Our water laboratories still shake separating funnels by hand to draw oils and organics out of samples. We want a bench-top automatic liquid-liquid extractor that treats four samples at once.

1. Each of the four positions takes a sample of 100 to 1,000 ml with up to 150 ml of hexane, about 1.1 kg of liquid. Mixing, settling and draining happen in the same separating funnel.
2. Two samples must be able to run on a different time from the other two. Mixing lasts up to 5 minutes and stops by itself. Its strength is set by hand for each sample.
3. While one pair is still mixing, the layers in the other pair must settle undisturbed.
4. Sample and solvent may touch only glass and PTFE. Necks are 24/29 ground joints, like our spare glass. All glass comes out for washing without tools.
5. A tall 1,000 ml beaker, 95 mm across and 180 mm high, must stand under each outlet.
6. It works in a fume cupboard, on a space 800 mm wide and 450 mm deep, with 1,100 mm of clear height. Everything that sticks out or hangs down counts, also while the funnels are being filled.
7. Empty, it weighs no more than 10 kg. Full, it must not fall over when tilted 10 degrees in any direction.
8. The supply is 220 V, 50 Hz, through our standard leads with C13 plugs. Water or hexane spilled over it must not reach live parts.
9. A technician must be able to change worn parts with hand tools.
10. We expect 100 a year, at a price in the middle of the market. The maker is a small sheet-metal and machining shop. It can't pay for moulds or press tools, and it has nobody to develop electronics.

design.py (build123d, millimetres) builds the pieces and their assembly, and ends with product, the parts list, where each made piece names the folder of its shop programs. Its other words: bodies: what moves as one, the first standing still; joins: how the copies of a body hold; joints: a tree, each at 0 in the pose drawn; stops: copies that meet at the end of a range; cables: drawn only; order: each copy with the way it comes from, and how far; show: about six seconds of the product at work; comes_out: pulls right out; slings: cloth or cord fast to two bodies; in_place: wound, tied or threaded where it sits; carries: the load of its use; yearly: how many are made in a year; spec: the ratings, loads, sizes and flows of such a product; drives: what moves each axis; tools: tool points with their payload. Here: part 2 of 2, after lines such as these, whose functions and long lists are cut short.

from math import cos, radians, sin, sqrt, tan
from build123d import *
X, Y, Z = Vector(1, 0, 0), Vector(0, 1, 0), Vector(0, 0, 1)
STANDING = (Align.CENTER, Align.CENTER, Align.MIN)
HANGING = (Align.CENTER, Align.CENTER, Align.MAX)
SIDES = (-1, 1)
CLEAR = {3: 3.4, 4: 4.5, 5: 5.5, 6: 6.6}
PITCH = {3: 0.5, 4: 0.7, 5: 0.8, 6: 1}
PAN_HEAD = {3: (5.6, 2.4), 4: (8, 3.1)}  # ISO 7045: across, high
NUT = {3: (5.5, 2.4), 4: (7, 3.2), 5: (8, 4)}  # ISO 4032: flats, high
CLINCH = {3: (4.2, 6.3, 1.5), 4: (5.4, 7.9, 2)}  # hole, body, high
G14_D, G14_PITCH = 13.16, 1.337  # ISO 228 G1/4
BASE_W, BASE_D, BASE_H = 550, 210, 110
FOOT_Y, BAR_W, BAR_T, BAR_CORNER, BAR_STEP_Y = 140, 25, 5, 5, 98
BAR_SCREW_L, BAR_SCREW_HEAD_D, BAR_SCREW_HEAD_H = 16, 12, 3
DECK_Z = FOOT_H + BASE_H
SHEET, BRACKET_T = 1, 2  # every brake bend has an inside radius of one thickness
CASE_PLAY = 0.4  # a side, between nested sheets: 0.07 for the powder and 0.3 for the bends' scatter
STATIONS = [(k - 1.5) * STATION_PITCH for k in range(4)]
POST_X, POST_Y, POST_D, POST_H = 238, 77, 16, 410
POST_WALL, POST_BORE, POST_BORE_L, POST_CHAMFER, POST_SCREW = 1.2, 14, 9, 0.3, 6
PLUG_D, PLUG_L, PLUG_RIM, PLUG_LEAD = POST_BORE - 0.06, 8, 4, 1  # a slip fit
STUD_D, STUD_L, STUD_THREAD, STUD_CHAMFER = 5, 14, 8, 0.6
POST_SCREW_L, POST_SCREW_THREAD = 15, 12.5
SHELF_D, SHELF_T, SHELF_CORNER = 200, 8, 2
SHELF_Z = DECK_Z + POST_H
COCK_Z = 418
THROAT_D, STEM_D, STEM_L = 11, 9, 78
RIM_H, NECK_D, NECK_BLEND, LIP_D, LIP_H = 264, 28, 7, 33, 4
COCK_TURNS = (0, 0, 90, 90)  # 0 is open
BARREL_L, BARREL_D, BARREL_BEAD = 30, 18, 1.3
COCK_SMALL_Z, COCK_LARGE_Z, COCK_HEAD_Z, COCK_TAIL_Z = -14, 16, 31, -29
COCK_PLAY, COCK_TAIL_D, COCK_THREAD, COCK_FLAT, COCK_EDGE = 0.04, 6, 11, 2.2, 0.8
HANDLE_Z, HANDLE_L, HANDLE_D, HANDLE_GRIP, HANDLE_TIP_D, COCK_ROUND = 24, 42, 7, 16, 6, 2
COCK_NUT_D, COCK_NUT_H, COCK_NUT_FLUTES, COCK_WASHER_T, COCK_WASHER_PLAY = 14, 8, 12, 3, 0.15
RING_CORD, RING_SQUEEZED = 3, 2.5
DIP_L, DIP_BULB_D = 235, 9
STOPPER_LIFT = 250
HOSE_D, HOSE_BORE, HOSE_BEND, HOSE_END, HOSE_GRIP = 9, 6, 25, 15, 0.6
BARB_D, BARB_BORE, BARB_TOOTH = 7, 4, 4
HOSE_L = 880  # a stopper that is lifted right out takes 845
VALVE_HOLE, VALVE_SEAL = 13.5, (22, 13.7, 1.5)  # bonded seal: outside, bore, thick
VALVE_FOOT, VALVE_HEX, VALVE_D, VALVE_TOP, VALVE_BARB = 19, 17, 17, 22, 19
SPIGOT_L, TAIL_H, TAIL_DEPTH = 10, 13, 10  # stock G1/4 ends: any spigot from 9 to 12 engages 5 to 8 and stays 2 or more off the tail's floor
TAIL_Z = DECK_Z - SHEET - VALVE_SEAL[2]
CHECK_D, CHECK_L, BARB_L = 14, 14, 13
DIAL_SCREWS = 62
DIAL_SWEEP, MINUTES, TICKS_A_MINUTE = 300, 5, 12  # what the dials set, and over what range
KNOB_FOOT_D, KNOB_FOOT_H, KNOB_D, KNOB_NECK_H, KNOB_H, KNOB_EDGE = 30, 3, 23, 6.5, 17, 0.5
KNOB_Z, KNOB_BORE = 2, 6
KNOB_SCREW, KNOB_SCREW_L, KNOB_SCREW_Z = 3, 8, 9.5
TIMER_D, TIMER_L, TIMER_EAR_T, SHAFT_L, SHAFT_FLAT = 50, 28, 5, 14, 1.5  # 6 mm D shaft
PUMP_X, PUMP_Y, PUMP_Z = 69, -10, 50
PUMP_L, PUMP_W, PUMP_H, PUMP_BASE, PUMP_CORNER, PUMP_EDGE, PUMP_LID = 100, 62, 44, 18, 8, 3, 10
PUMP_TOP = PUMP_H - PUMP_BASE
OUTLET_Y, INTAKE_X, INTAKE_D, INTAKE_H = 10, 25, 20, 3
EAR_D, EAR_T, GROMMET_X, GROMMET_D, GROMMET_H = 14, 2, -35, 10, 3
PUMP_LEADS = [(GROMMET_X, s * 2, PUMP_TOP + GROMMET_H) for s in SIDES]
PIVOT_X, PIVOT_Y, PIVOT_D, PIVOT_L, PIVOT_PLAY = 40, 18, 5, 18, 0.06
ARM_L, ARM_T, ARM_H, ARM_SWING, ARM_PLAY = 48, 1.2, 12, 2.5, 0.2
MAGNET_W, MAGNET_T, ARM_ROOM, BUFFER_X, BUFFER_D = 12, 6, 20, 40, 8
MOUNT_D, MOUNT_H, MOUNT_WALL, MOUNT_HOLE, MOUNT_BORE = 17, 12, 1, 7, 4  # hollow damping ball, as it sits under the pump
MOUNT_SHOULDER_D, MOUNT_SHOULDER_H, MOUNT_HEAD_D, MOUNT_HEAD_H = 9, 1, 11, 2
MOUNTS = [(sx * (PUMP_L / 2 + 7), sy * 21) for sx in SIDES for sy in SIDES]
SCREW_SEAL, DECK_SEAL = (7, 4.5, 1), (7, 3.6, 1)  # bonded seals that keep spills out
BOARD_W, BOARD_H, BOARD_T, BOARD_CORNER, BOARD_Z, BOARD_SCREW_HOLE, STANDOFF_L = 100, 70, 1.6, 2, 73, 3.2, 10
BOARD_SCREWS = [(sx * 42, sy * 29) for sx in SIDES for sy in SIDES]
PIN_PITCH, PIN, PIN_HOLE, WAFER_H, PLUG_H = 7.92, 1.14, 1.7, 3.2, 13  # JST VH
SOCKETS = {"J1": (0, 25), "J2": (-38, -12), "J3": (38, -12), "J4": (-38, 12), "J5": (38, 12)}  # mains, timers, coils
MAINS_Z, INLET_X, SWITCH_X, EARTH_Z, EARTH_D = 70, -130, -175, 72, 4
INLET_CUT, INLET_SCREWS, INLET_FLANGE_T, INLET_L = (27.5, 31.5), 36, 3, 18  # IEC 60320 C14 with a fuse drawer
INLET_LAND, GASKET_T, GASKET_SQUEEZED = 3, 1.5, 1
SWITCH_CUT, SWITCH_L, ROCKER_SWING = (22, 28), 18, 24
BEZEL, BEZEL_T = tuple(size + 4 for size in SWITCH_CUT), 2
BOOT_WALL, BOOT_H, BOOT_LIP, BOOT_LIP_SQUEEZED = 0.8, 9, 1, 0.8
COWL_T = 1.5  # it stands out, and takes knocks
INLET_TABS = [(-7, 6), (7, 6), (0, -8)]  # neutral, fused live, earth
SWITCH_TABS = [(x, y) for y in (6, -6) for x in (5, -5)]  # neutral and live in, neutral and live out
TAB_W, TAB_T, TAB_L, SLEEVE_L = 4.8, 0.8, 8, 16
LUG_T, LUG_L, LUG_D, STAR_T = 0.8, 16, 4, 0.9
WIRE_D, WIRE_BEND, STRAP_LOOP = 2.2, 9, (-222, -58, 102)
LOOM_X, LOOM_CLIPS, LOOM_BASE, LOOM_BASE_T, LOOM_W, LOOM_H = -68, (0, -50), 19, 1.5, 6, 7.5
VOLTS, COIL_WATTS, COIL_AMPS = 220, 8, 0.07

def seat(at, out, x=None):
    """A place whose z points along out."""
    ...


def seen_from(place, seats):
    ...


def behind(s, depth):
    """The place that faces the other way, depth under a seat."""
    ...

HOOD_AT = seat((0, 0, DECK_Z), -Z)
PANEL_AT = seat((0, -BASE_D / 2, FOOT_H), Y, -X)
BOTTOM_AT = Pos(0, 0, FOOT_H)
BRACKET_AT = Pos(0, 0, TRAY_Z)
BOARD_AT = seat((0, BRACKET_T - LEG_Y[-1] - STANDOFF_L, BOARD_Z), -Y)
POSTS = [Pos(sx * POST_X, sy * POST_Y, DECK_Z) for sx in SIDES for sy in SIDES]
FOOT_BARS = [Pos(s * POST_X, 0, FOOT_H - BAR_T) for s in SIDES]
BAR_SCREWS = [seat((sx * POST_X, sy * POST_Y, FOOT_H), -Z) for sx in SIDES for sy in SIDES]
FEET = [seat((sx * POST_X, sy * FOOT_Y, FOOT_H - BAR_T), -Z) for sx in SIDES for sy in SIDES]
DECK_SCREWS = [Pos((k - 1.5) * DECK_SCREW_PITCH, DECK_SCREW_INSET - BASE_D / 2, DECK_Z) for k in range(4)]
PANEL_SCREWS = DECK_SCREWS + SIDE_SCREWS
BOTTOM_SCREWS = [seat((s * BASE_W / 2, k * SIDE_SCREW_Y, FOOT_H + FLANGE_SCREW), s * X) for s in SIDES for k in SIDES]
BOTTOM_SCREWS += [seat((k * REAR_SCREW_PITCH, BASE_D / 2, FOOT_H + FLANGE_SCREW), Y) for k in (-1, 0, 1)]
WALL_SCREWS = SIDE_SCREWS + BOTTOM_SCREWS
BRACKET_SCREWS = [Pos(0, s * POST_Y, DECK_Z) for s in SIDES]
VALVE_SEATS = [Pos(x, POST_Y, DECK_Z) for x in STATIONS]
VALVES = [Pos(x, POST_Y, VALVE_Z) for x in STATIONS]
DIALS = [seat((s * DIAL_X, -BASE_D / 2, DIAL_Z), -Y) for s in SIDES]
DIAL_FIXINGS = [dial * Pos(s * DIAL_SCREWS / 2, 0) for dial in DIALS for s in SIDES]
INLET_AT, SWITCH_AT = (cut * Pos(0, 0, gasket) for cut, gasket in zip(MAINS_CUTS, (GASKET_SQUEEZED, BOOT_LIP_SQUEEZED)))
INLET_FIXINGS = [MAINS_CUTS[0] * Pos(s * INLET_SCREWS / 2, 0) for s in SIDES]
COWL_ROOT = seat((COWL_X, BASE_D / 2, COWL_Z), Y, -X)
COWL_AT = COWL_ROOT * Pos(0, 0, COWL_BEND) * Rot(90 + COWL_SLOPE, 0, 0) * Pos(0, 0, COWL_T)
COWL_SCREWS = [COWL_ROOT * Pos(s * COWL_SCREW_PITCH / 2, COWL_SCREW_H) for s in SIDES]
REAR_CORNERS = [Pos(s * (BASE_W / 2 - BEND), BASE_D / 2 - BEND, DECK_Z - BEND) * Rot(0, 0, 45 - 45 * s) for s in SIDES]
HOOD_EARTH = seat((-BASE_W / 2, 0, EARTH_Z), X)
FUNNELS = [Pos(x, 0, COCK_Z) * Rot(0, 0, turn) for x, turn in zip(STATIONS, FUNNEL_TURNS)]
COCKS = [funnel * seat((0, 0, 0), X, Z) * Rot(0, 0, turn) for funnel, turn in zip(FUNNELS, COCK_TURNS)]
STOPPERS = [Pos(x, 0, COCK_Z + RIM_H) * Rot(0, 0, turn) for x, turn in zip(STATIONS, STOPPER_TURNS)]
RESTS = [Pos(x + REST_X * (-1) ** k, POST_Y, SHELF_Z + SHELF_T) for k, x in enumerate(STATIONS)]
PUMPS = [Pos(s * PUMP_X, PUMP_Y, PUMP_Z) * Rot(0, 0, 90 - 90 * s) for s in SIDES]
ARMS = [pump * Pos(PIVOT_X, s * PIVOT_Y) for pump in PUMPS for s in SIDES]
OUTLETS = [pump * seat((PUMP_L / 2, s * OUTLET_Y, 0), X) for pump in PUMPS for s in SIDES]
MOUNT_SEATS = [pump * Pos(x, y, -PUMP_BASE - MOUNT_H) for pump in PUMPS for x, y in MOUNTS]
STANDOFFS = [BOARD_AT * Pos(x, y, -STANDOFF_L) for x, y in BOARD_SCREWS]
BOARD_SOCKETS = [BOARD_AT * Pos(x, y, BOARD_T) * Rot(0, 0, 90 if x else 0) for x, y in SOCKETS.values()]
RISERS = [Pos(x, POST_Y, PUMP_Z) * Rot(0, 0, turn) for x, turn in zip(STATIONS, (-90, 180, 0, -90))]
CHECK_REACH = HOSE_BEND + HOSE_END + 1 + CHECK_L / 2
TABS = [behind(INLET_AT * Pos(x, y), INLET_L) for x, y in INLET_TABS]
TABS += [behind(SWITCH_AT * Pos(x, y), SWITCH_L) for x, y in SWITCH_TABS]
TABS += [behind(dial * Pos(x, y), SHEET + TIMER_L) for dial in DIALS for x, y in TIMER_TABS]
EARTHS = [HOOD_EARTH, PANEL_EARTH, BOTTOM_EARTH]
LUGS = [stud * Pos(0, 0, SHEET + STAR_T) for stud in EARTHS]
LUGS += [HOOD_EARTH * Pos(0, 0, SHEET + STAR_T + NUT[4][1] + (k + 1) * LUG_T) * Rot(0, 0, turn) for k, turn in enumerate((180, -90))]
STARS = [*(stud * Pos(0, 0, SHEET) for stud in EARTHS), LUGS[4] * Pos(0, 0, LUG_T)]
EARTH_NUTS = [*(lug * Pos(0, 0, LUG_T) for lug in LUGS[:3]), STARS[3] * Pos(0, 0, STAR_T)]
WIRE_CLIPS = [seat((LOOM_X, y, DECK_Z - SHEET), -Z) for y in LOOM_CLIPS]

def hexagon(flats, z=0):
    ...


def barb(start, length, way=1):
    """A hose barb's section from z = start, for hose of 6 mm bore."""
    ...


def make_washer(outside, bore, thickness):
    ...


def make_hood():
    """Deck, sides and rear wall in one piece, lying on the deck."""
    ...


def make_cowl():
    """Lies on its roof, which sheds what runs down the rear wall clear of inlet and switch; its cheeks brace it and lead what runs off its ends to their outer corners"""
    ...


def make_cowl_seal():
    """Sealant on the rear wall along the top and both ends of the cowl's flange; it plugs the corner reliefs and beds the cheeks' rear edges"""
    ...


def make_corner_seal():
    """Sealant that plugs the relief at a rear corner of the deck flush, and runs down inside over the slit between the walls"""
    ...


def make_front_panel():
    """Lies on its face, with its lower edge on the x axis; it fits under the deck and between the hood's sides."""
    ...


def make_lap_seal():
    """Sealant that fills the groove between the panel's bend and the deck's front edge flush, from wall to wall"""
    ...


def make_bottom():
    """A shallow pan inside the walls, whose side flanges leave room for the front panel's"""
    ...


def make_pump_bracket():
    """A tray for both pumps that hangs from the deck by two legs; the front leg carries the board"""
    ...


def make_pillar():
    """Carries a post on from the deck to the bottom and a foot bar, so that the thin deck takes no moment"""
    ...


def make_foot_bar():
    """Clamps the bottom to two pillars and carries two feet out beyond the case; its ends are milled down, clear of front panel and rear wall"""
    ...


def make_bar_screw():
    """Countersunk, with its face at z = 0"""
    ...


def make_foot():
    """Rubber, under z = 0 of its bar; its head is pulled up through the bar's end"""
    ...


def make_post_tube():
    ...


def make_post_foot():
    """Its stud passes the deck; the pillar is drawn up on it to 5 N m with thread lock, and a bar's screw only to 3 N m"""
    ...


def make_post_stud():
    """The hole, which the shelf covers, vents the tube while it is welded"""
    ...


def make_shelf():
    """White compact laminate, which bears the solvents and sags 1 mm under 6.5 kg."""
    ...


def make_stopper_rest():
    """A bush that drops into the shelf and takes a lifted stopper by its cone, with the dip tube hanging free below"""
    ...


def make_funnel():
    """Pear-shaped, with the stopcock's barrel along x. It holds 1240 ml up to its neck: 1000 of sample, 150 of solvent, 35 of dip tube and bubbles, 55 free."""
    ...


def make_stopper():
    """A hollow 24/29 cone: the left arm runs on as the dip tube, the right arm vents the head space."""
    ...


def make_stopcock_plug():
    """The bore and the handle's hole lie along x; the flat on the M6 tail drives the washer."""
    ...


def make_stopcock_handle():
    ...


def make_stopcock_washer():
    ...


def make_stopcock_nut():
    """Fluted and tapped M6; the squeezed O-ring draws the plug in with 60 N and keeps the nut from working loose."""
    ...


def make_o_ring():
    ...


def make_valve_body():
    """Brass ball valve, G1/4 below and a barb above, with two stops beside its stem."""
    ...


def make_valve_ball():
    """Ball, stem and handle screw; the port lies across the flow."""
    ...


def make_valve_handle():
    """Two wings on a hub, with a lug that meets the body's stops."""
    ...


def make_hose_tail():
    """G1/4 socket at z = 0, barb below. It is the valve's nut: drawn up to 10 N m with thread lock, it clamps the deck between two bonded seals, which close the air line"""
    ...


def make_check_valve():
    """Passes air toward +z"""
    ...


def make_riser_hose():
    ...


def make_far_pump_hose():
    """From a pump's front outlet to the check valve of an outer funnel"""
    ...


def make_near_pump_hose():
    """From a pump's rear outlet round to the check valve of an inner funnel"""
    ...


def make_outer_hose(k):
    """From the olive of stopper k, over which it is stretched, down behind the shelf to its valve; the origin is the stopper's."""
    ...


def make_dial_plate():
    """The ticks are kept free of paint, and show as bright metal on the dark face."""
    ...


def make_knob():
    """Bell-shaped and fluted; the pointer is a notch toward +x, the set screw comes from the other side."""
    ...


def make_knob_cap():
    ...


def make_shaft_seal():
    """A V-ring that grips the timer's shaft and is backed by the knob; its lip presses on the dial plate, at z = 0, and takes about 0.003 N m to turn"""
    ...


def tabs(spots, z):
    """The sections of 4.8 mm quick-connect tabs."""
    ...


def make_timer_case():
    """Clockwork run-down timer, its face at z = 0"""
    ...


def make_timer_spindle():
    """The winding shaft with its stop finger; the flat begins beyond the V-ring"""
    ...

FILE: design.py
# ---------------------------------------------------------------- pump


def arm_room():
    """The plan of the room in which an arm swings about the origin, with a rubber buffer on each side."""
    swing = radians(ARM_SWING)
    buffer_y = BUFFER_X * tan(swing) + (ARM_T + BUFFER_D) / 2 / cos(swing)
    with BuildSketch() as room:
        with Locations((PIVOT_D, 0)):
            Rectangle(PIVOT_D + ARM_L + MAGNET_T + 2, ARM_ROOM, align=(Align.MAX, Align.CENTER))
        with Locations(*[(-BUFFER_X, s * buffer_y) for s in SIDES]):
            Circle(BUFFER_D / 2, mode=Mode.SUBTRACT)
    return room.sketch


def make_pump_case():
    """A closed, double-insulated pump, sold tuned to the mains; its coil, diaphragms and valves stay undrawn"""
    with BuildPart() as case:
        with BuildSketch(Plane.XY.offset(-PUMP_BASE)):
            RectangleRounded(PUMP_L, PUMP_W, PUMP_CORNER)
        extrude(amount=PUMP_H)
        fillet(case.edges().group_by(Axis.Z)[-1], PUMP_EDGE)
        # The lid's seam
        with BuildSketch(Plane.XY.offset(PUMP_TOP - PUMP_LID)):
            Rectangle(2 * PUMP_L, 2 * PUMP_W)
            RectangleRounded(PUMP_L - 1, PUMP_W - 1, PUMP_CORNER - 0.5, mode=Mode.SUBTRACT)
        extrude(amount=0.5, mode=Mode.SUBTRACT)
        with BuildSketch(Plane.XY.offset(-PUMP_BASE)):
            with Locations(*[(0, y) for x, y in MOUNTS if x > 0]):
                SlotCenterToCenter(2 * MOUNTS[-1][0], EAR_D)
            with Locations(*MOUNTS):
                Circle(MOUNT_HOLE / 2, mode=Mode.SUBTRACT)
        extrude(amount=EAR_T)
        with Locations((GROMMET_X, 0, PUMP_TOP)):
            Cylinder(GROMMET_D / 2, GROMMET_H, align=STANDING)
        # The air comes in through the cap over the filter felt, and down into the arms' rooms.
        with Locations((INTAKE_X, 0, PUMP_TOP)):
            Cylinder(INTAKE_D / 2, INTAKE_H, align=STANDING)
            with PolarLocations(INTAKE_D / 4, 6):
                Cylinder(1.5, INTAKE_H, align=STANDING, mode=Mode.SUBTRACT)
            Cylinder(INTAKE_D / 2 - 1, PUMP_TOP, align=HANGING, mode=Mode.SUBTRACT)
        for s in SIDES:
            outlet = seat((PUMP_L / 2, s * OUTLET_Y, 0), X)
            revolve(outlet * barb(0, BARB_L), Axis(outlet.position, X))
            with Locations(outlet):
                Cylinder(BARB_BORE / 2, BARB_L, align=STANDING, mode=Mode.SUBTRACT)
            pivot = Pos(PIVOT_X, s * PIVOT_Y)
            extrude(pivot * arm_room(), ARM_H / 2 + ARM_PLAY, both=True, mode=Mode.SUBTRACT)
            with Locations(pivot):
                Cylinder(PIVOT_D / 2, PIVOT_L + ARM_PLAY, mode=Mode.SUBTRACT)
    return case.part


def make_pump_arm():
    """The pump's moving part: pivot, arm and magnet"""
    with BuildPart() as arm:
        Cylinder((PIVOT_D - PIVOT_PLAY) / 2, PIVOT_L)
        Box(ARM_L, ARM_T, ARM_H, align=(Align.MAX, Align.CENTER, Align.CENTER))
        with Locations((-ARM_L, 0)):
            Box(MAGNET_T, MAGNET_W, ARM_H, align=(Align.MAX, Align.CENTER, Align.CENTER))
    return arm.part


def make_mount():
    """A hollow ball whose heads are pulled through the tray, under z = 0, and through the pump's ear"""
    ball = MOUNT_H - 2 * MOUNT_SHOULDER_H
    with BuildPart() as mount:
        with BuildSketch(Plane.XZ.shift_origin((0, 0, MOUNT_H / 2))):
            with Locations((0, MOUNT_H / 2 + EAR_T)):
                Trapezoid(MOUNT_HEAD_D, MOUNT_HEAD_H, 45, align=(Align.CENTER, Align.MIN))
            mirror(about=Plane.XZ)
            Rectangle(MOUNT_HOLE, MOUNT_H + 2 * EAR_T)
            Rectangle(MOUNT_SHOULDER_D, MOUNT_H)
            SlotOverall(MOUNT_D, ball)
            SlotOverall(MOUNT_D - 2 * MOUNT_WALL, ball - 2 * MOUNT_WALL, mode=Mode.SUBTRACT)
            Rectangle(MOUNT_BORE, 2 * MOUNT_H, mode=Mode.SUBTRACT)
            split(bisect_by=Plane.YZ)
        revolve()
    return mount.part


# ---------------------------------------------------------------- electrics


def make_board():
    """Fuses and snubbers, and the plugs that put each timer in series with its pump"""
    with BuildPart() as board:
        with BuildSketch():
            RectangleRounded(BOARD_W, BOARD_H, BOARD_CORNER)
            with Locations(*BOARD_SCREWS):
                Circle(BOARD_SCREW_HOLE / 2, mode=Mode.SUBTRACT)
            with Locations(*[tuple((s * Pos(k * PIN_PITCH / 2, 0)).position)[:2] for s in seen_from(BOARD_AT, BOARD_SOCKETS) for k in SIDES]):
                Circle(PIN_HOLE / 2, mode=Mode.SUBTRACT)
        extrude(amount=BOARD_T)
    return board.part


def make_board_socket():
    """Two posts in a wafer, with the wall that keys the plug"""
    with BuildPart() as socket:
        with Locations((0, -1.4)):
            Box(11.8, 6.8, WAFER_H, align=STANDING)
        with Locations((0, 2.85)):
            Box(9.4, 1.7, 9.4, align=STANDING)
        with Locations((0, 0, -3.7)), GridLocations(PIN_PITCH, 0, 2, 1):
            Box(PIN, PIN, 14.6, align=STANDING)
    return socket.part


def make_board_plug():
    with BuildPart() as plug:
        with Locations((0, -1.4)):
            Box(11.8, 6.8, PLUG_H, align=STANDING)
        with GridLocations(PIN_PITCH, 0, 2, 1):
            Box(PIN - 0.04, PIN - 0.04, 8, align=STANDING, mode=Mode.SUBTRACT)
    return plug.part


def inlet_flange():
    with BuildSketch() as outline:
        RectangleRounded(*(size + 2 * INLET_LAND for size in INLET_CUT), INLET_LAND)
        SlotCenterToCenter(INLET_SCREWS, 9)
        with GridLocations(INLET_SCREWS, 0, 2, 1):
            Circle(CLEAR[3] / 2, mode=Mode.SUBTRACT)
    return outline.sketch


def make_inlet_gasket():
    """Closed-cell foam, which the inlet's screws squeeze by a third"""
    with BuildPart() as gasket:
        extrude(inlet_flange(), GASKET_T / 2, both=True)
        Box(*INLET_CUT, GASKET_T, mode=Mode.SUBTRACT)
    return gasket.part


def make_mains_inlet():
    """Its flange bears on the gasket at z = 0; the fuse drawer lies under the three pins"""
    width, height = (size - 0.4 for size in INLET_CUT)
    with BuildPart() as inlet:
        extrude(inlet_flange(), INLET_FLANGE_T)
        Box(width, height, INLET_L, align=HANGING)
        with BuildSketch(Plane.XY.offset(INLET_FLANGE_T)) as mouth:
            with Locations((0, 6)):
                Rectangle(24.5, 16.5)
                chamfer(mouth.vertices().group_by(Axis.Y)[-1], 4.5)
                with Locations((-7, -2), (7, -2), (0, 2)):
                    Rectangle(2, 4, mode=Mode.SUBTRACT)
        extrude(amount=-17, mode=Mode.SUBTRACT)
        with Locations((0, -10, INLET_FLANGE_T)):
            Box(24, 9, 1, align=STANDING)
        extrude(tabs(INLET_TABS, -INLET_L), -TAB_L)
    return inlet.part


def make_switch_case():
    """Snaps into the wall by a catch at each end, with the boot's lip under its bezel"""
    width, height = (size - 0.2 for size in SWITCH_CUT)
    grip = SHEET + BOOT_LIP_SQUEEZED
    with BuildPart() as case:
        Box(*BEZEL, BEZEL_T, align=STANDING)
        Box(width, height, SWITCH_L, align=HANGING)
        with BuildSketch(Plane.YZ):
            Polygon((height / 2, -grip), (height / 2, -8), (height / 2 + 0.6, -grip), align=None)
            mirror(about=Plane.YZ)
        extrude(amount=4, both=True)
        extrude(tabs(SWITCH_TABS, -SWITCH_L), -TAB_L)
        with Locations((0, 0, BEZEL_T)):
            Box(width - 3, height - 3, 12, align=HANGING, mode=Mode.SUBTRACT)
        Cylinder(1.03, width - 1, rotation=(0, 90, 0), mode=Mode.SUBTRACT)
    return case.part


def make_switch_rocker():
    width, half = SWITCH_CUT[0] - 3.6, SWITCH_CUT[1] / 2 - 3
    with BuildPart() as rocker:
        with BuildSketch(Plane.YZ):
            Polygon((-half, -3), (half, -3), (half, 6), (0, 4), (-half, 6), align=None)
        extrude(amount=width / 2, both=True)
        Cylinder(1, SWITCH_CUT[0] - 1.4, rotation=(0, 90, 0))
    return rocker.part


def make_switch_boot():
    """A clear soft cap through which the rocker is pressed; its lip, squeezed by a fifth between bezel and wall, seals the cut-out"""
    with BuildPart() as boot:
        with BuildSketch(Plane.XY.offset(-BOOT_LIP)):
            RectangleRounded(*(size + 2 * BOOT_WALL for size in BEZEL), BOOT_WALL)
        extrude(amount=BOOT_LIP + BOOT_H + BOOT_WALL)
        fillet(boot.edges().group_by(Axis.Z)[-1], BOOT_WALL / 2)
        Box(*BEZEL, BOOT_H, align=STANDING, mode=Mode.SUBTRACT)
        Box(*SWITCH_CUT, BOOT_LIP, align=HANGING, mode=Mode.SUBTRACT)
    return boot.part


def make_receptacle():
    """Fully insulated, for a 4.8 mm tab; the wire is crimped in up to the tab's tip"""
    with BuildPart() as receptacle:
        Box(3.5, TAB_W + 2.5, TAB_L + 1, align=STANDING)
        with Locations((0, 0, TAB_L + 1)):
            Cylinder(3.4 / 2, SLEEVE_L - TAB_L - 1, align=STANDING)
        Box(TAB_T - 0.04, TAB_W, TAB_L, align=STANDING, mode=Mode.SUBTRACT)
        with Locations((0, 0, TAB_L)):
            Cylinder(WIRE_D / 2 + 0.1, SLEEVE_L - TAB_L, align=STANDING, mode=Mode.SUBTRACT)
    return receptacle.part


def make_wire_clip():
    """Holds the mains pair under the deck, clear of the pump"""
    with BuildPart() as clip:
        Box(LOOM_W + 2, LOOM_W, LOOM_BASE_T + LOOM_H + 1, align=STANDING)
        Box(LOOM_W, LOOM_W, LOOM_BASE_T + LOOM_H, align=STANDING, mode=Mode.SUBTRACT)
        Box(LOOM_BASE, LOOM_BASE, LOOM_BASE_T, align=STANDING)
    return clip.part


def make_ring_lug():
    with BuildPart() as lug:
        with BuildSketch():
            Circle(4)
            Rectangle(LUG_L / 2 + 2, LUG_D - 1, align=(Align.MIN, Align.CENTER))
            Circle(4.3 / 2, mode=Mode.SUBTRACT)
        extrude(amount=LUG_T)
        with Locations(seat((LUG_L, 0, LUG_D / 2 + 0.1), X)):
            Cylinder(LUG_D / 2, LUG_L / 2, align=HANGING)
            Cylinder(WIRE_D / 2 + 0.1, LUG_L / 2, align=HANGING, mode=Mode.SUBTRACT)
    return lug.part


# ---------------------------------------------------------------- standard fasteners, their recesses and teeth


def make_pan_screw(d, length):
    across, high = PAN_HEAD[d]
    with BuildPart() as screw:
        Cylinder(across / 2, high, align=STANDING)
        fillet(screw.edges().sort_by(Axis.Z)[-1], high / 2)
        with BuildSketch(Plane.XY.offset(high)):
            for turn in (0, 90):
                Rectangle(d, d / 5, rotation=turn)
        extrude(amount=-high / 2, mode=Mode.SUBTRACT)
        Cylinder(d / 2, length, align=HANGING)
    return screw.part


def make_set_screw():
    with BuildPart() as screw:
        Cylinder(KNOB_SCREW / 2, KNOB_SCREW_L, align=HANGING)
        extrude(hexagon(1.5), -2, mode=Mode.SUBTRACT)
    return screw.part


def make_nut(d, collar=0):
    """A hexagon nut; the collar holds a nylon insert."""
    flats, high = NUT[d]
    with BuildPart() as nut:
        extrude(hexagon(flats), high)
        Cylinder(0.47 * flats, high + collar, align=STANDING)
        Hole(d / 2)
    return nut.part


def make_dome_nut():
    flats, high = NUT[STUD_D]
    with BuildPart() as nut:
        Cylinder(3.8, 10, align=STANDING)
        fillet(nut.edges().sort_by(Axis.Z)[-1], 3.7)
        extrude(hexagon(flats), high)
        Cylinder(STUD_D / 2, 6, align=STANDING, mode=Mode.SUBTRACT)
    return nut.part


def make_clinch_nut(d):
    hole, across, high = CLINCH[d]
    with BuildPart() as nut:
        Cylinder(across / 2, high, align=STANDING)
        Cylinder(hole / 2, 0.9, align=HANGING)
        Hole(d / 2)
    return nut.part


def make_clinch_stud(length):
    with BuildPart() as stud:
        Cylinder(EARTH_D / 2, length, align=STANDING)
    return stud.part


def on(places, piece, z=0):
    """A copy of the piece at each place, z along its axis."""
    return [place * Pos(0, 0, z) * piece for place in places]


def under(places, piece, depth):
    """The same, facing the other way."""
    return [behind(place, depth) * piece for place in places]


if __name__ == "__main__":
    screw_6, clinch_nut = make_pan_screw(3, 6), make_clinch_nut(3)
    knobs = [dial * Pos(0, 0, KNOB_Z) for dial in DIALS]
    cock_washers = [cock * Pos(0, 0, -BARREL_L / 2 - COCK_WASHER_T) for cock in COCKS]
    both_sides = (Pos(0, 0, PUMP_Z) * Rot(0, 180, 0), Pos(0, 0, PUMP_Z))
    assembly = Compound(children=[
        HOOD_AT * make_hood(),  # Hood-1
        PANEL_AT * make_front_panel(),  # Front panel-1
        BOTTOM_AT * make_bottom(),  # Bottom-1
        Pos(0, -BASE_D / 2, DECK_Z - SHEET) * make_lap_seal(),  # Lap seal-1
        *on(REAR_CORNERS, make_corner_seal()),  # Corner seal
        *on(DECK_SCREWS, make_washer(*DECK_SEAL)),  # Deck seal
        *on(DECK_SCREWS, screw_6, DECK_SEAL[2]) + on(WALL_SCREWS, screw_6),  # Case screw
        *under(DECK_SCREWS, clinch_nut, 2 * SHEET) + under(WALL_SCREWS, clinch_nut, 2 * SHEET + CASE_PLAY),  # Clinch nut M3
        *on(FOOT_BARS, make_foot_bar()),  # Foot bar
        *on(BAR_SCREWS, make_bar_screw(), BAR_T),  # Bar screw
        *on(FEET, make_foot()),  # Foot
        *on(POSTS, make_post_foot()),  # Post foot
        *on(POSTS, make_post_tube(), PLUG_RIM),  # Post tube
        *under(POSTS, make_post_stud(), -POST_H),  # Post stud
        *under(POSTS, make_pillar(), SHEET),  # Pillar
        Pos(0, 0, SHELF_Z) * make_shelf(),  # Shelf-1
        *on(POSTS, make_washer(10, 5.3, 1), POST_H + SHELF_T),  # Shelf washer
        *on(POSTS, make_dome_nut(), POST_H + SHELF_T + 1),  # Dome nut
        *on(RESTS, make_stopper_rest()),  # Stopper rest
        *on(FUNNELS, make_funnel()),  # Funnel
        *on(STOPPERS, make_stopper()),  # Stopper
        *on(COCKS, make_stopcock_plug()),  # Stopcock plug
        *on([cock * seat((0, 0, HANDLE_Z), X) for cock in COCKS], make_stopcock_handle()),  # Stopcock handle
        *on(cock_washers, make_stopcock_washer()),  # Stopcock washer
        *on(cock_washers, make_o_ring(), -RING_SQUEEZED / 2),  # Stopcock O-ring
        *under(cock_washers, make_stopcock_nut(), RING_SQUEEZED),  # Stopcock nut
        STOPPERS[0] * make_outer_hose(0),  # First hose-1
        STOPPERS[1] * make_outer_hose(1),  # Second hose-1
        STOPPERS[2] * make_outer_hose(2),  # Third hose-1
        STOPPERS[3] * make_outer_hose(3),  # Fourth hose-1
        *on(VALVE_SEATS, make_washer(*VALVE_SEAL)),  # Valve seal
        *on(VALVES, make_valve_body()),  # Valve body
        *on(VALVES, make_valve_ball()),  # Valve ball
        *on(VALVES, make_valve_handle()),  # Valve handle
        *under(VALVE_SEATS, make_washer(*VALVE_SEAL), SHEET),  # Tail seal
        *on(VALVE_SEATS, make_hose_tail(), TAIL_Z - DECK_Z),  # Hose tail
        *on(RISERS, make_riser_hose()),  # Riser hose
        *on([riser * seat((CHECK_REACH, 0, 0), -X) for riser in RISERS], make_check_valve()),  # Check valve
        *on(both_sides, make_far_pump_hose()),  # Far pump hose
        *on(both_sides, make_near_pump_hose()),  # Near pump hose
        *on(DIALS, make_timer_case(), -SHEET),  # Timer case
        *on(DIALS, make_timer_spindle(), -SHEET),  # Timer spindle
        *on(DIALS, make_dial_plate()),  # Dial plate
        *on(DIAL_FIXINGS, screw_6),  # Timer screw
        *on(DIALS, make_shaft_seal(), SHEET),  # Shaft seal
        *on(knobs, make_knob()),  # Knob
        *on(knobs, make_knob_cap(), KNOB_H - SHEET),  # Knob cap
        *on([knob * seat((0, 0, KNOB_SCREW_Z), -X) for knob in knobs], make_set_screw(), SHAFT_FLAT + KNOB_SCREW_L),  # Knob set screw
        BRACKET_AT * make_pump_bracket(),  # Pump bracket-1
        *under(BRACKET_SCREWS, make_clinch_nut(4), SHEET + BRACKET_T),  # Bracket clinch nut
        *on(BRACKET_SCREWS, make_washer(*SCREW_SEAL)),  # Screw seal
        *on(BRACKET_SCREWS, make_pan_screw(4, 8), SCREW_SEAL[2]),  # Bracket screw
        *on(MOUNT_SEATS, make_mount()),  # Pump mount
        *on(PUMPS, make_pump_case()),  # Pump case
        *on(ARMS, make_pump_arm()),  # Pump arm
        *on(STANDOFFS, make_washer(CLINCH[3][0], 3, STANDOFF_L)),  # Standoff
        BOARD_AT * make_board(),  # Board-1
        *on(STANDOFFS, screw_6, STANDOFF_L + BOARD_T),  # Board screw
        *on(BOARD_SOCKETS, make_board_socket()),  # Board socket
        *on(BOARD_SOCKETS, make_board_plug(), WAFER_H),  # Board plug
        INLET_AT * make_mains_inlet(),  # Mains inlet-1
        INLET_AT * Pos(0, 0, -GASKET_SQUEEZED / 2) * make_inlet_gasket(),  # Inlet gasket-1
        *on(INLET_FIXINGS, make_pan_screw(3, 10), GASKET_SQUEEZED + INLET_FLANGE_T),  # Inlet screw
        *under(INLET_FIXINGS, make_nut(3, 1.6), SHEET),  # Inlet nut
        SWITCH_AT * make_switch_case(),  # Mains switch-1
        SWITCH_AT * Rot(ROCKER_SWING / 2, 0, 0) * make_switch_rocker(),  # Switch rocker-1
        SWITCH_AT * make_switch_boot(),  # Switch boot-1
        COWL_AT * make_cowl(),  # Cowl-1
        COWL_ROOT * make_cowl_seal(),  # Cowl seal-1
        *under(COWL_SCREWS, clinch_nut, SHEET),  # Cowl clinch nut
        *on(COWL_SCREWS, make_washer(*DECK_SEAL), COWL_T),  # Cowl screw seal
        *on(COWL_SCREWS, screw_6, COWL_T + DECK_SEAL[2]),  # Cowl screw
        *on(TABS, make_receptacle()),  # Receptacle
        *on(WIRE_CLIPS, make_wire_clip()),  # Wire clip
        HOOD_EARTH * make_clinch_stud(12),  # Earth stud-1
        *on(EARTHS[1:], make_clinch_stud(8)),  # Strap stud
        *on(STARS, make_washer(8, 4.3, STAR_T)),  # Serrated washer
        *on(LUGS, make_ring_lug()),  # Earth lug
        *on(EARTH_NUTS, make_nut(EARTH_D)),  # Earth nut
    ])


# ---------------------------------------------------------------- product

EIGHT, FOUR, TWO = range(1, 9), range(1, 5), range(1, 3)
OUTER_HOSES = [f"{name} hose-1" for name in ("First", "Second", "Third", "Fourth")]
STUDS = ["Earth stud-1", "Strap stud-1", "Strap stud-2"]
FUNNEL_PARTS = ("Funnel", "Stopcock plug", "Stopcock handle", "Stopcock washer", "Stopcock O-ring", "Stopcock nut")
UP, DOWN, FRONT, REAR, LEFT, RIGHT = Z, -Z, -Y, Y, -X, X


def named(piece, numbers):
    return [f"{piece}-{n}" for n in numbers]


def out(place):
    return Plane(place).z_dir


def put(copies, way, travel=30):
    return {"put": [copies] if isinstance(copies, str) else copies, "from": way, "travel": travel}


def put_each(piece, places, first=1, way=1, travel=30):
    """One step for each copy, which comes along the axis of its place."""
    return [put(f"{piece}-{n}", out(place) * way, travel) for n, place in enumerate(places, first)]


def made(folder, material, finish, **more):
    return {"folder": folder, "material": material, "finish": finish, **more}


def bought(name, finish=None, grams=None, **more):
    return {"bought": name, **({"finish": finish, "grams": grams} if finish else {}), **more}


def thread(male, d, start, end, x=0, pitch=None):
    return {"male": male, "d": d, "pitch": pitch or PITCH[d], "from": [x, 0, start], "to": [x, 0, end]}


def hose(length):
    return bought(f"silicone hose 6 x 9, {length} long", "#d8d6cc translucent plastic", round(length * 0.04), material="silicone", tube=HOSE_D)


def wire(finish, *corners):
    """A wire on the frame, from terminal to terminal round these corners."""
    with BuildLine() as line:
        FilletPolyline(*corners, radius=WIRE_BEND)
    path = line.wire()
    stops = sorted({0, 1, *(round(path.param_at_point(v.center()), 6) for v in path.vertices())})
    return {"d": WIRE_D, "finish": f"{finish} plastic", "through": [["frame", path @ t, path % t] for t in stops]}


def tab_end(n, further=TAB_L - SLEEVE_L):
    """The tip of a tab, or a point further out than its receptacle's sleeve."""
    return (TABS[n - 1] * Pos(0, 0, SLEEVE_L + further)).position


def lug_end(n, further=-LUG_L / 2):
    """The front of a lug's crimp barrel, or a point further out than its mouth."""
    return (LUGS[n - 1] * Pos(LUG_L + further, 0, LUG_D / 2 + 0.1)).position


def plug_end(socket, pin):
    """Where a wire leaves a plug on the board, and the corner in front of it."""
    end = (BOARD_SOCKETS[list(SOCKETS).index(socket)] * Pos((pin - 1.5) * PIN_PITCH, 0, WAFER_H + PLUG_H)).position
    return end, end + FRONT * (WIRE_BEND + 0.5)


def mains_wires():
    wires = []
    for finish, inlet, switch, reach in (("blue", 1, 4, 22), ("brown", 2, 5, 12)):
        wires.append(wire(finish, tab_end(inlet), tab_end(inlet, reach), tab_end(switch, reach), tab_end(switch)))
    # From the switch they run one above the other through the clips under the deck.
    for finish, switch, pin, reach, hang, (back, rise) in (("brown", 7, 1, 35, 5, (36, 0)), ("blue", 6, 2, 45, 2, (18, 12))):
        (end, corner), turn, z = plug_end("J1", pin), tab_end(switch, reach), DECK_Z - SHEET - LOOM_BASE_T - hang
        wires.append(wire(finish, tab_end(switch), turn, (LOOM_X, turn.Y, z), (LOOM_X, corner.Y, z), corner + Vector(-back, 0, rise), corner, end))
    return wires


def earth_wires():
    """The straps lie in loops in the left bay: the panel's is 255 long and the bottom's 305, so that either sheet can lie beside the case."""
    start, end, drop, floor = lug_end(4, 12), lug_end(2, 12), lug_end(5), lug_end(3)
    bay, front, top = STRAP_LOOP
    panel_loop = [(bay, start.Y, start.Z), (bay, start.Y, top), (bay, front, top), (bay, front, end.Z), (end.X + WIRE_BEND, front, end.Z)]
    bottom_loop = [(drop.X, drop.Y, floor.Z), (drop.X, front, floor.Z), (bay, front, floor.Z), (bay, floor.Y, floor.Z)]
    return [
        wire("green-yellow", tab_end(3), tab_end(3, 15), (INLET_X - 25, tab_end(3, 15).Y, EARTH_Z), lug_end(1, tab_end(3, 15).Y - LUG_L), lug_end(1)),
        wire("green-yellow", lug_end(4), start, *panel_loop, end, lug_end(2)),
        wire("green-yellow", drop, *bottom_loop, floor),
    ]


def side_wires(n):
    """The two wires of timer n and the two leads of its pump."""
    s, wires = SIDES[n - 1], []
    inner, outer = sorted((6 + 2 * n, 7 + 2 * n), key=lambda tab: abs(tab_end(tab).X))
    for pin, tab, x, reach in ((2, inner, 112, 10), (1, outer, 106, 15)):
        (end, corner), turn = plug_end(f"J{1 + n}", pin), tab_end(tab, reach)
        wires.append(wire("brown", end, corner, (s * x, corner.Y, corner.Z + 10), (s * x, turn.Y, turn.Z), turn, tab_end(tab)))
    leads = sorted(((PUMPS[n - 1] * Pos(lead)).position for lead in PUMP_LEADS), key=lambda p: p.Y)
    for pin, lead, x, finish in ((1, leads[0], 57, "red"), (2, leads[1], 61, "blue")):
        (end, corner), over = plug_end(f"J{3 + n}", pin), lead + UP * 12
        wires.append(wire(finish, end, corner, (s * x, corner.Y, corner.Z), (s * x, over.Y, over.Z), over, lead))
    return wires


def earth_steps(n):
    way = out(EARTHS[n - 1])
    return [put(STUDS[n - 1], -way), *(put(f"{piece}-{n}", way) for piece in ("Serrated washer", "Earth lug", "Earth nut"))]


def hinge(name, place, axis, span, **more):
    return {"name": name, "type": "hinge", "on": "frame", "moves": name, "at": place.position, "axis": axis, **({"range": span} if span else {}), **more}


def arms_at(swing):
    return {f"pump arm {n}": swing * (-1) ** n for n in FOUR}


def all_at(joint, numbers, value):
    return {f"{joint} {n}": value for n in numbers}


STAINLESS, WHITE, WHITE_PLASTIC, BLACK_PLASTIC = "stainless steel", "#e4e7ea paint", "white plastic", "black plastic"
POLISHED = "#66686c polished stainless steel"
VALVE = f"mini ball valve G1/4 male, thread {SPIGOT_L} long, x 6 mm barb, brass with PTFE seats and a wing handle"
TIMER = "clockwork run-down timer 5 min with switch contact 250 V 3 A"
PUMP = f"twin-outlet diaphragm air pump with vibrating-armature motor, {VOLTS} V 50 Hz {COIL_WATTS} W, 2 x 2 l/min at 6 kPa, 20 kPa at most, with intake felt and thermal fuse"
FUNNEL = "pear-shaped separating funnel 1000 ml, 24/29, borosilicate, complete with PTFE stopcock 15.2/30, 4 mm bore"
SWITCH = "two-pole rocker switch 250 V 6 A, snap-in, with sealing boot, IP65"
INLET = "mains inlet IEC 60320 C14 with fuse drawer and flange gasket, IP54 to the case, fuse T 1 A 250 V"
SEALANT = "polysulphide joint sealant, white, solvent-resistant"
RUN_ANGLE = DIAL_SWEEP * 3 / MINUTES

# Supply: 220 V 50 Hz, 0.14 A. C14 inlet and its 1 A slow fuse, two-pole switch, board J1; wires 0.75 mm2.
# Left pump: J1.1, fuse F1, J2.1, timer 1, J2.2, J4.1, pump 1 (8 W, 0.07 A), J4.2, J1.2. Right pump: the same by F2, J3, timer 2, J5, pump 2.
# A timer's contact opens at zero, and the switch cuts both poles of both pumps. No brake, encoder, sensor or fan.
# Earth: inlet to the hood's stud, and from there a strap each to the studs of front panel and bottom.
# Spills: the deck's front lap, rear corners, screws and valves are sealed, and the board with its plugs lies 16 mm behind that lap, under the bracket's flange.
# What runs down the rear wall is shed by the cowl, under which the inlet has a gasket and the switch a boot; in front, a V-ring seals each timer's shaft on its dial plate, which is glued all over.
# Shake: each pump floats on four balls, which keep its 50 Hz off the bracket; their heads hold it in transit, whichever way up.
product = {
    "name": "Four-position automatic liquid-liquid extractor",
    "yearly": 100,
    "pieces": {
        "Hood": made("hood", "stainless steel 304", WHITE, inside=STAINLESS),

        "Front panel": made("front_panel", "stainless steel 304", WHITE, inside=STAINLESS),
        "Bottom": made("bottom", "aluminium 5052-H32", WHITE, inside="aluminium"),
        "Post tube": made("post_tube", "stainless steel 304", POLISHED),
        "Post foot": made("post_foot", "stainless steel 304", POLISHED, threads=[thread(True, POST_SCREW, -POST_SCREW_L, POST_SCREW_THREAD - POST_SCREW_L)]),
        "Post stud": made("post_stud", "stainless steel 304", POLISHED, threads=[thread(True, STUD_D, -STUD_L, STUD_THREAD - STUD_L)]),
        "Pillar": made("pillar", "aluminium 6061-T6", "aluminium"),
        "Foot bar": made("foot_bar", "aluminium 6061-T6", "aluminium"),
        "Shelf": made("shelf", "phenolic laminate", WHITE_PLASTIC),
        "Stopper rest": made("stopper_rest", "PTFE", WHITE_PLASTIC),
        "Cowl": made("cowl", "stainless steel 304", STAINLESS),
        "Dial plate": made("dial_plate", "aluminium 5052-H32", "#5c6068 paint"),
        "Knob": made("knob", "ABS", BLACK_PLASTIC),
        "Knob cap": made("knob_cap", "aluminium 5052-H32", "aluminium"),
        "Pump bracket": made("pump_bracket", "steel DC01", "zinc steel"),
        "Board": made("board", "FR4", "green"),
        "Funnel": bought(FUNNEL, "clear", 245, material="glass"),
        "Stopcock plug": bought(FUNNEL, WHITE_PLASTIC, 13, material="PTFE", threads=[thread(True, COCK_TAIL_D, COCK_TAIL_Z, COCK_TAIL_Z + COCK_THREAD)]),
        "Stopcock handle": bought(FUNNEL, WHITE_PLASTIC, 1.4, material="PP"),
        "Stopcock washer": bought(FUNNEL, WHITE_PLASTIC, 0.8, material="PTFE"),
        "Stopcock O-ring": bought(FUNNEL, "black rubber", 0.4, material="rubber FKM"),
        "Stopcock nut": bought(FUNNEL, WHITE_PLASTIC, 0.9, material="PP", threads=[thread(False, COCK_TAIL_D, 0, COCK_NUT_H)]),
        "Stopper": bought("gas washing head 24/29 with dip tube and vent, borosilicate", "clear", 30, material="glass"),
        **{copy.removesuffix("-1"): hose(HOSE_L) for copy in OUTER_HOSES},
        "Riser hose": hose(80),
        "Far pump hose": hose(115),
        "Near pump hose": hose(140),
        "Check valve": bought("in-line check valve for 6 mm hose, PP with FKM disc", WHITE_PLASTIC, 3),
        "Valve body": bought(VALVE, "brass", 66, threads=[thread(True, G14_D, -VALVE_FOOT, -VALVE_FOOT - SPIGOT_L, pitch=G14_PITCH)]),
        "Valve ball": bought(VALVE, "chrome", 6),
        "Valve handle": bought(VALVE, "#d01818 paint", 5),
        **{name: bought("bonded seal 13.7 x 22 x 1.5, stainless steel ring with FKM lip", STAINLESS, 2.5) for name in ("Valve seal", "Tail seal")},
        "Screw seal": bought("bonded seal 4.5 x 7 x 1, stainless steel ring with FKM lip", STAINLESS, 0.2),
        **{name: bought("bonded seal 3.6 x 7 x 1, stainless steel ring with FKM lip", STAINLESS, 0.2) for name in ("Deck seal", "Cowl screw seal")},
        **{name: bought(SEALANT, "#e4e7ea rubber", grams) for name, grams in (("Lap seal", 0.8), ("Corner seal", 0.3), ("Cowl seal", 1.1))},
        "Shaft seal": bought("V-ring shaft seal VA-6, FKM", "black rubber", 0.2, material="rubber FKM"),
        "Hose tail": bought(f"hose tail G1/4 female, thread {TAIL_DEPTH} deep, x 6 mm, brass", "brass", 18, threads=[thread(False, G14_D, 0, -TAIL_DEPTH, pitch=G14_PITCH)]),
        "Timer case": bought(TIMER, "#d8d2c0 plastic", 70, threads=[thread(False, 3, 0, -TIMER_EAR_T, s * DIAL_SCREWS / 2) for s in SIDES]),
        "Timer spindle": bought(TIMER, "zinc steel", 8),
        "Pump case": bought(PUMP, BLACK_PLASTIC, 330),
        "Pump arm": bought(PUMP, "zinc steel", 12),
        "Pump mount": bought("hollow anti-vibration ball 17 x 20, pull-in heads 11 x 2 for 7 mm holes in 2 mm plate, silicone 50 Shore A, for 100 g, 0.9 N/mm", "black rubber", 1.2, material="silicone"),
        "Wire clip": bought("self-adhesive cable clip 19 x 19, nylon", WHITE_PLASTIC, 1),
        "Foot": bought("pull-in rubber foot 20 x 3, for a 6 mm hole in 4 mm plate", "black rubber", 1.5),
        "Bar screw": bought("hexagon socket countersunk screw M6 x 16, stainless steel", STAINLESS, 4, threads=[thread(True, POST_SCREW, -BAR_SCREW_HEAD_H - 1, -BAR_SCREW_L)]),
        "Board socket": bought("JST VH header B2P3-VH, 250 V 10 A", WHITE_PLASTIC, 1),
        "Board plug": bought("JST VH plug VHR-3N with two crimp contacts", WHITE_PLASTIC, 1),
        "Mains inlet": bought(INLET, BLACK_PLASTIC, 15),
        "Inlet gasket": bought(INLET, "black foam", 0.2, material="foam"),
        "Mains switch": bought(SWITCH, BLACK_PLASTIC, 10),
        "Switch rocker": bought(SWITCH, "#c0281e plastic", 2),
        "Switch boot": bought(SWITCH, "clear", 2, material="silicone"),
        "Receptacle": bought("insulated quick-connect crimp terminal 4.8 x 0.8, tinned brass", "#c0281e plastic", 1),
        "Earth lug": bought("ring terminal M4 for 0.75 mm2", "tin", 1),
        "Serrated washer": bought("serrated lock washer DIN 6798 A 4.3", "zinc steel", 0.2),
        **{name: bought(standard) for standard, names in {
            "ISO7045 M3x6": ("Case screw", "Timer screw", "Board screw", "Cowl screw"),
            "ISO7045 M3x10": ("Inlet screw",),
            "ISO7045 M4x8": ("Bracket screw",),
            "ISO4026 M3x8": ("Knob set screw",),
            "ISO4032 M4": ("Earth nut",),
            "ISO10511 M3": ("Inlet nut",),
            "DIN1587 M5": ("Dome nut",),
            "ISO7089 M5": ("Shelf washer",),
            "CLINCH M4": ("Bracket clinch nut",),
            "STANDOFF M3x10": ("Standoff",),
        }.items() for name in names},
        # Clinch fasteners of the hardened grade that is sold for stainless sheet
        **{name: bought(standard, material="hardened stainless steel") for name, standard in (
            ("Clinch nut M3", "CLINCH M3"), ("Cowl clinch nut", "CLINCH M3"), ("Strap stud", "STUD M4x8"), ("Earth stud", "STUD M4x12"))},
    },
    "bodies": {
        "frame": ["Hood-1"],
        **{f"pump arm {n}": [f"Pump arm-{n}"] for n in FOUR},
        **{f"dial {n}": [f"{piece}-{n}" for piece in ("Timer spindle", "Shaft seal", "Knob", "Knob cap", "Knob set screw")] for n in TWO},
        **{f"air valve {n}": [f"Valve ball-{n}", f"Valve handle-{n}"] for n in FOUR},
        **{f"stopcock {n}": [f"Stopcock {piece}-{n}" for piece in ("plug", "handle", "washer", "O-ring", "nut")] for n in FOUR},
        **{f"stopper {n}": [f"Stopper-{n}"] for n in FOUR},
        "mains switch": ["Switch rocker-1"],
    },
    "joins": [
        # Nuts, standoffs and studs are clinched: the sheet flows into their groove
        *([f"Clinch nut M3-{n}", "Front panel-1" if n <= len(PANEL_SCREWS) else "Bottom-1", "press"] for n in range(1, len(PANEL_SCREWS + BOTTOM_SCREWS) + 1)),
        *([copy, "Pump bracket-1", "press"] for copy in named("Bracket clinch nut", TWO) + named("Standoff", FOUR)),
        *([copy, "Hood-1", "press"] for copy in named("Cowl clinch nut", TWO)),
        *([stud, sheet, "press"] for stud, sheet in zip(STUDS, ("Hood-1", "Front panel-1", "Bottom-1"))),
        # Each plug's rim is TIG-welded to its tube all round, without filler, and polished flush.
        *([f"{plug}-{n}", f"Post tube-{n}", "weld"] for n in FOUR for plug in ("Post foot", "Post stud")),
        *(["Lap seal-1", sheet, "glue"] for sheet in ("Hood-1", "Front panel-1")),
        *(["Cowl seal-1", sheet, "glue"] for sheet in ("Hood-1", "Cowl-1")),
        *([copy, "Hood-1", "glue"] for copy in named("Corner seal", TWO)),
        *([f"Knob cap-{n}", f"Knob-{n}", "glue"] for n in TWO),
        *([copy, sheet, "glue"] for piece, sheet in (("Dial plate", "Front panel-1"), ("Wire clip", "Hood-1")) for copy in named(piece, TWO)),
        *([f"{piece}-{n}", "Shelf-1", "rests"] for piece in ("Funnel", "Stopper rest") for n in FOUR),
        *([f"Foot-{n}", f"Foot bar-{(n + 1) // 2}", "snap"] for n in FOUR),
        # Hoses are stretched over barbs, plugs latch, and receptacles spring into their tabs' dimples
        *([copy, f"Valve body-{n}", "press"] for n, copy in enumerate(OUTER_HOSES, 1)),
        *([f"Riser hose-{n}", f"{piece}-{n}", "press"] for n in FOUR for piece in ("Hose tail", "Check valve")),
        *([copy, end, "press"] for n, copy in enumerate(("Far pump hose-1", "Near pump hose-1", "Near pump hose-2", "Far pump hose-2"), 1)
          for end in (f"Pump case-{(n + 1) // 2}", f"Check valve-{n}")),
        *(join for n in range(1, len(SOCKETS) + 1) for join in ([f"Board socket-{n}", "Board-1", "solder"], [f"Board plug-{n}", f"Board socket-{n}", "press"])),
        *([f"Receptacle-{n}", part, "press"] for n, part in enumerate(3 * ["Mains inlet-1"] + 4 * ["Mains switch-1"] + 2 * ["Timer case-1"] + 2 * ["Timer case-2"], 1)),
        *([f"Shaft seal-{n}", f"Timer spindle-{n}", "press"] for n in TWO),
        ["Mains switch-1", "Hood-1", "snap"],
        *([f"Pump mount-{n}", plate, "snap"] for n in EIGHT for plate in ("Pump bracket-1", f"Pump case-{(n + 3) // 4}")),
    ],
    "joints": [
        *(hinge(f"pump arm {n}", ARMS[n - 1], Z, [-ARM_SWING, ARM_SWING]) for n in FOUR),
        # A wound timer does not stay: its escapement lets it run back to zero
        *(hinge(f"dial {n}", DIALS[n - 1], Y, [0, DIAL_SWEEP], holds_by=[f"Timer spindle-{n}", f"Timer case-{n}"]) for n in TWO),
        *(hinge(f"air valve {n}", VALVES[n - 1], Y, [0, 90], holds_by=[f"Valve ball-{n}", f"Valve body-{n}"]) for n in FOUR),
        *(hinge(f"stopcock {n}", COCKS[n - 1], out(COCKS[n - 1]), None, holds_by=[f"Stopcock washer-{n}", f"Funnel-{n}"]) for n in FOUR),
        # A stopper comes right out with its hose on. It also twists in its joint
        *({"name": f"stopper {n}", "type": "slide", "on": "frame", "moves": f"stopper {n}", "at": STOPPERS[n - 1].position, "axis": Z, "range": [0, STOPPER_LIFT], "comes_out": True} for n in FOUR),
        hinge("mains switch", SWITCH_AT, out(SWITCH_AT).cross(Z), [0, ROCKER_SWING], holds_by=["Switch rocker-1", "Mains switch-1"]),
    ],
    "stops": [
        *({"joint": f"pump arm {n}", "at": s * ARM_SWING, "between": [f"Pump arm-{n}", f"Pump case-{(n + 1) // 2}"]} for n in FOUR for s in SIDES),
        *({"joint": f"dial {n}", "at": at, "between": [f"Timer spindle-{n}", f"Timer case-{n}"]} for n in TWO for at in (0, DIAL_SWEEP)),
        *({"joint": f"air valve {n}", "at": at, "between": [f"Valve handle-{n}", f"Valve body-{n}"]} for n in FOUR for at in (0, 90)),
        *({"joint": f"stopper {n}", "at": 0, "between": [f"Stopper-{n}", f"Funnel-{n}"]} for n in FOUR),
    ],
    # A pump is rated for any load from free flow to a shut outlet; a full funnel and its check valve take 3 to 5 kPa. Its own buffers bound the arms' swing.
    # One coil swings both arms of its pump against each other at mains frequency
    "drives": [{"joint": f"pump arm {n}", "by": [f"Pump case-{(n + 1) // 2}", f"Pump arm-{n}"], "rated": 0.06, "peak": 0.09, "speed": 785, "brake": False} for n in FOUR],
    # A funnel is the carrier of one sample with its solvent
    "tools": [{"on": f"Funnel-{n}", "at": [STATIONS[n - 1], 0, SHELF_Z + 50], "payload_kg": 1.1} for n in FOUR],
    "slings": [[copy, "frame", f"stopper {n}"] for n, copy in enumerate(OUTER_HOSES, 1)],
    "cables": mains_wires() + earth_wires() + side_wires(1) + side_wires(2),
    "carries": [{"on": named("Funnel", FOUR), "newtons": 52}],
    "order": [
        *({"group": f"post {n}", "steps": [put(f"Post tube-{n}", UP), put(f"Post foot-{n}", DOWN), put(f"Post stud-{n}", UP)]} for n in FOUR),
        {"group": "board", "steps": [put("Board-1", UP), put(named("Board socket", range(1, 6)), FRONT)]},
        {"group": "bracket", "steps": [
            put("Pump bracket-1", UP), put(named("Bracket clinch nut", TWO), DOWN, 10), put(named("Standoff", FOUR), REAR),
            put(named("Pump mount", EIGHT), UP),
            *(put([f"Pump case-{n}", *named("Pump arm", (2 * n - 1, 2 * n))], UP, 100) for n in TWO),
            put("@board", FRONT), put(named("Board screw", FOUR), FRONT)]},
        *({"group": f"knob {n}", "steps": [put(f"Knob-{n}", UP), put(f"Knob cap-{n}", FRONT)]} for n in TWO),
        put("Hood-1", UP), put(named("Cowl clinch nut", TWO), FRONT, 10), *earth_steps(1), put("Earth lug-4", RIGHT), put("Earth lug-5", RIGHT), put("Serrated washer-4", RIGHT), put("Earth nut-4", RIGHT),
        {"put": named("Corner seal", TWO), "in_place": "poured"}, put(named("Wire clip", TWO), DOWN),
        put(["Mains inlet-1", "Inlet gasket-1"], REAR, 40), put(named("Inlet screw", TWO), REAR), put(named("Inlet nut", TWO), FRONT),
        put(["Mains switch-1", "Switch rocker-1", "Switch boot-1"], REAR, 40), put(named("Receptacle", range(1, 8)), FRONT, 15),
        put("Cowl-1", REAR, 40), put(named("Cowl screw seal", TWO), REAR), put(named("Cowl screw", TWO), REAR), {"put": ["Cowl seal-1"], "in_place": "poured"},
        *(put(f"@post {n}", UP) for n in FOUR), put(named("Pillar", FOUR), DOWN),
        put(named("Valve seal", FOUR), UP),
        *(put([f"Valve {part}-{n}" for part in ("body", "ball", "handle")], UP) for n in FOUR),
        *(put(named(piece, FOUR), DOWN) for piece in ("Tail seal", "Hose tail")),
        put("@bracket", DOWN, 120), put(named("Screw seal", TWO), UP), put(named("Bracket screw", TWO), UP), put(named("Board plug", (1, 4, 5)), FRONT, 15),
        put(named("Riser hose", FOUR), DOWN, 60), *(put(f"Check valve-{n}", Plane(RISERS[n - 1]).x_dir, 20) for n in FOUR),
        *(put(f"{piece} pump hose-{n}", way, 20) for piece in ("Near", "Far") for n, way in ((1, LEFT), (2, RIGHT))),
        # Panel and bottom each get the free end of their earth strap as they lie beside the case, just before they go in.
        {"group": "front", "steps": [
            put("Front panel-1", UP), *put_each("Clinch nut M3", PANEL_SCREWS, way=-1, travel=10), *earth_steps(2),
            *(step for n in TWO for step in (
                put([f"Timer case-{n}", f"Timer spindle-{n}"], REAR), put(f"Dial plate-{n}", FRONT), put(named("Timer screw", (2 * n - 1, 2 * n)), FRONT),
                put(f"Shaft seal-{n}", FRONT), put(f"@knob {n}", FRONT), put(f"Knob set screw-{n}", LEFT, 15))),
            put(named("Receptacle", range(8, 12)), REAR, 15)]},
        put("@front", FRONT, 60), put(named("Deck seal", FOUR), UP), *put_each("Case screw", PANEL_SCREWS),
        {"put": ["Lap seal-1"], "in_place": "poured"}, put(named("Board plug", (2, 3)), FRONT, 15),
        {"group": "bottom", "steps": [
            put("Bottom-1", UP), *put_each("Clinch nut M3", BOTTOM_SCREWS, len(PANEL_SCREWS) + 1, -1, 10), *earth_steps(3)]},
        put("@bottom", DOWN), *put_each("Case screw", BOTTOM_SCREWS, len(PANEL_SCREWS) + 1), put(named("Foot bar", TWO), DOWN), put(named("Bar screw", FOUR), DOWN), put(named("Foot", FOUR), DOWN),
        put("Shelf-1", UP), put(named("Shelf washer", FOUR), UP), put(named("Dome nut", FOUR), UP), put(named("Stopper rest", FOUR), UP),
        *(put([f"{part}-{n}" for part in FUNNEL_PARTS], UP, 220) for n in FOUR), put(named("Stopper", FOUR), UP, STOPPER_LIFT),
        # A hose is bent into place and pushed on at each end, here as inside the case
        *(put(copy, UP, 20) for copy in OUTER_HOSES),
    ],
    "show": [
        {"move": {**all_at("stopcock", TWO, 90), **all_at("stopper", FOUR, STOPPER_LIFT)}, "seconds": 0.9},
        {"move": {**all_at("stopper", FOUR, 0), "mains switch": ROCKER_SWING}, "seconds": 0.8},
        {"move": {**all_at("air valve", FOUR, 90), **all_at("dial", TWO, RUN_ANGLE)}, "seconds": 1},
        *({"move": {**arms_at(ARM_SWING * (-1) ** k), **all_at("dial", TWO, RUN_ANGLE * (1 - k / 12))}, "seconds": 0.15, "steady": True} for k in range(1, 13)),
        {"move": {**arms_at(0), **all_at("air valve", FOUR, 0)}, "seconds": 0.6},
        {"move": {**all_at("stopcock", TWO, 0), **all_at("stopcock", (3, 4), 90)}, "seconds": 0.9},
    ],
    "spec": {
        "grams": 8400,
        "size": [None, None, 724],
        "volts": VOLTS,
        "watts": 2 * COIL_WATTS,
        "flows": [{
            "of": "air", "bar": 0.2, "bore": 2,
            "in": (OUTLETS[outlet] * Pos(0, 0, 2)).position, "out": [STATIONS[n - 1], 0, COCK_Z + RIM_H - DIP_L + 10],
            "open": {f"air valve {n}": 90}, "shut": {f"air valve {n}": 0}} for n, outlet in zip(FOUR, (1, 0, 3, 2))] + [{
            "of": "water", "bar": 0.03, "bore": 3,
            "in": [x, 0, COCK_Z + BARREL_D], "out": [x, 0, COCK_Z - STEM_L + 10],
            "open": {f"stopcock {n}": turn}, "shut": {f"stopcock {n}": 90 - turn}} for n, x, turn in zip(FOUR, STATIONS, COCK_TURNS)],
    },
}
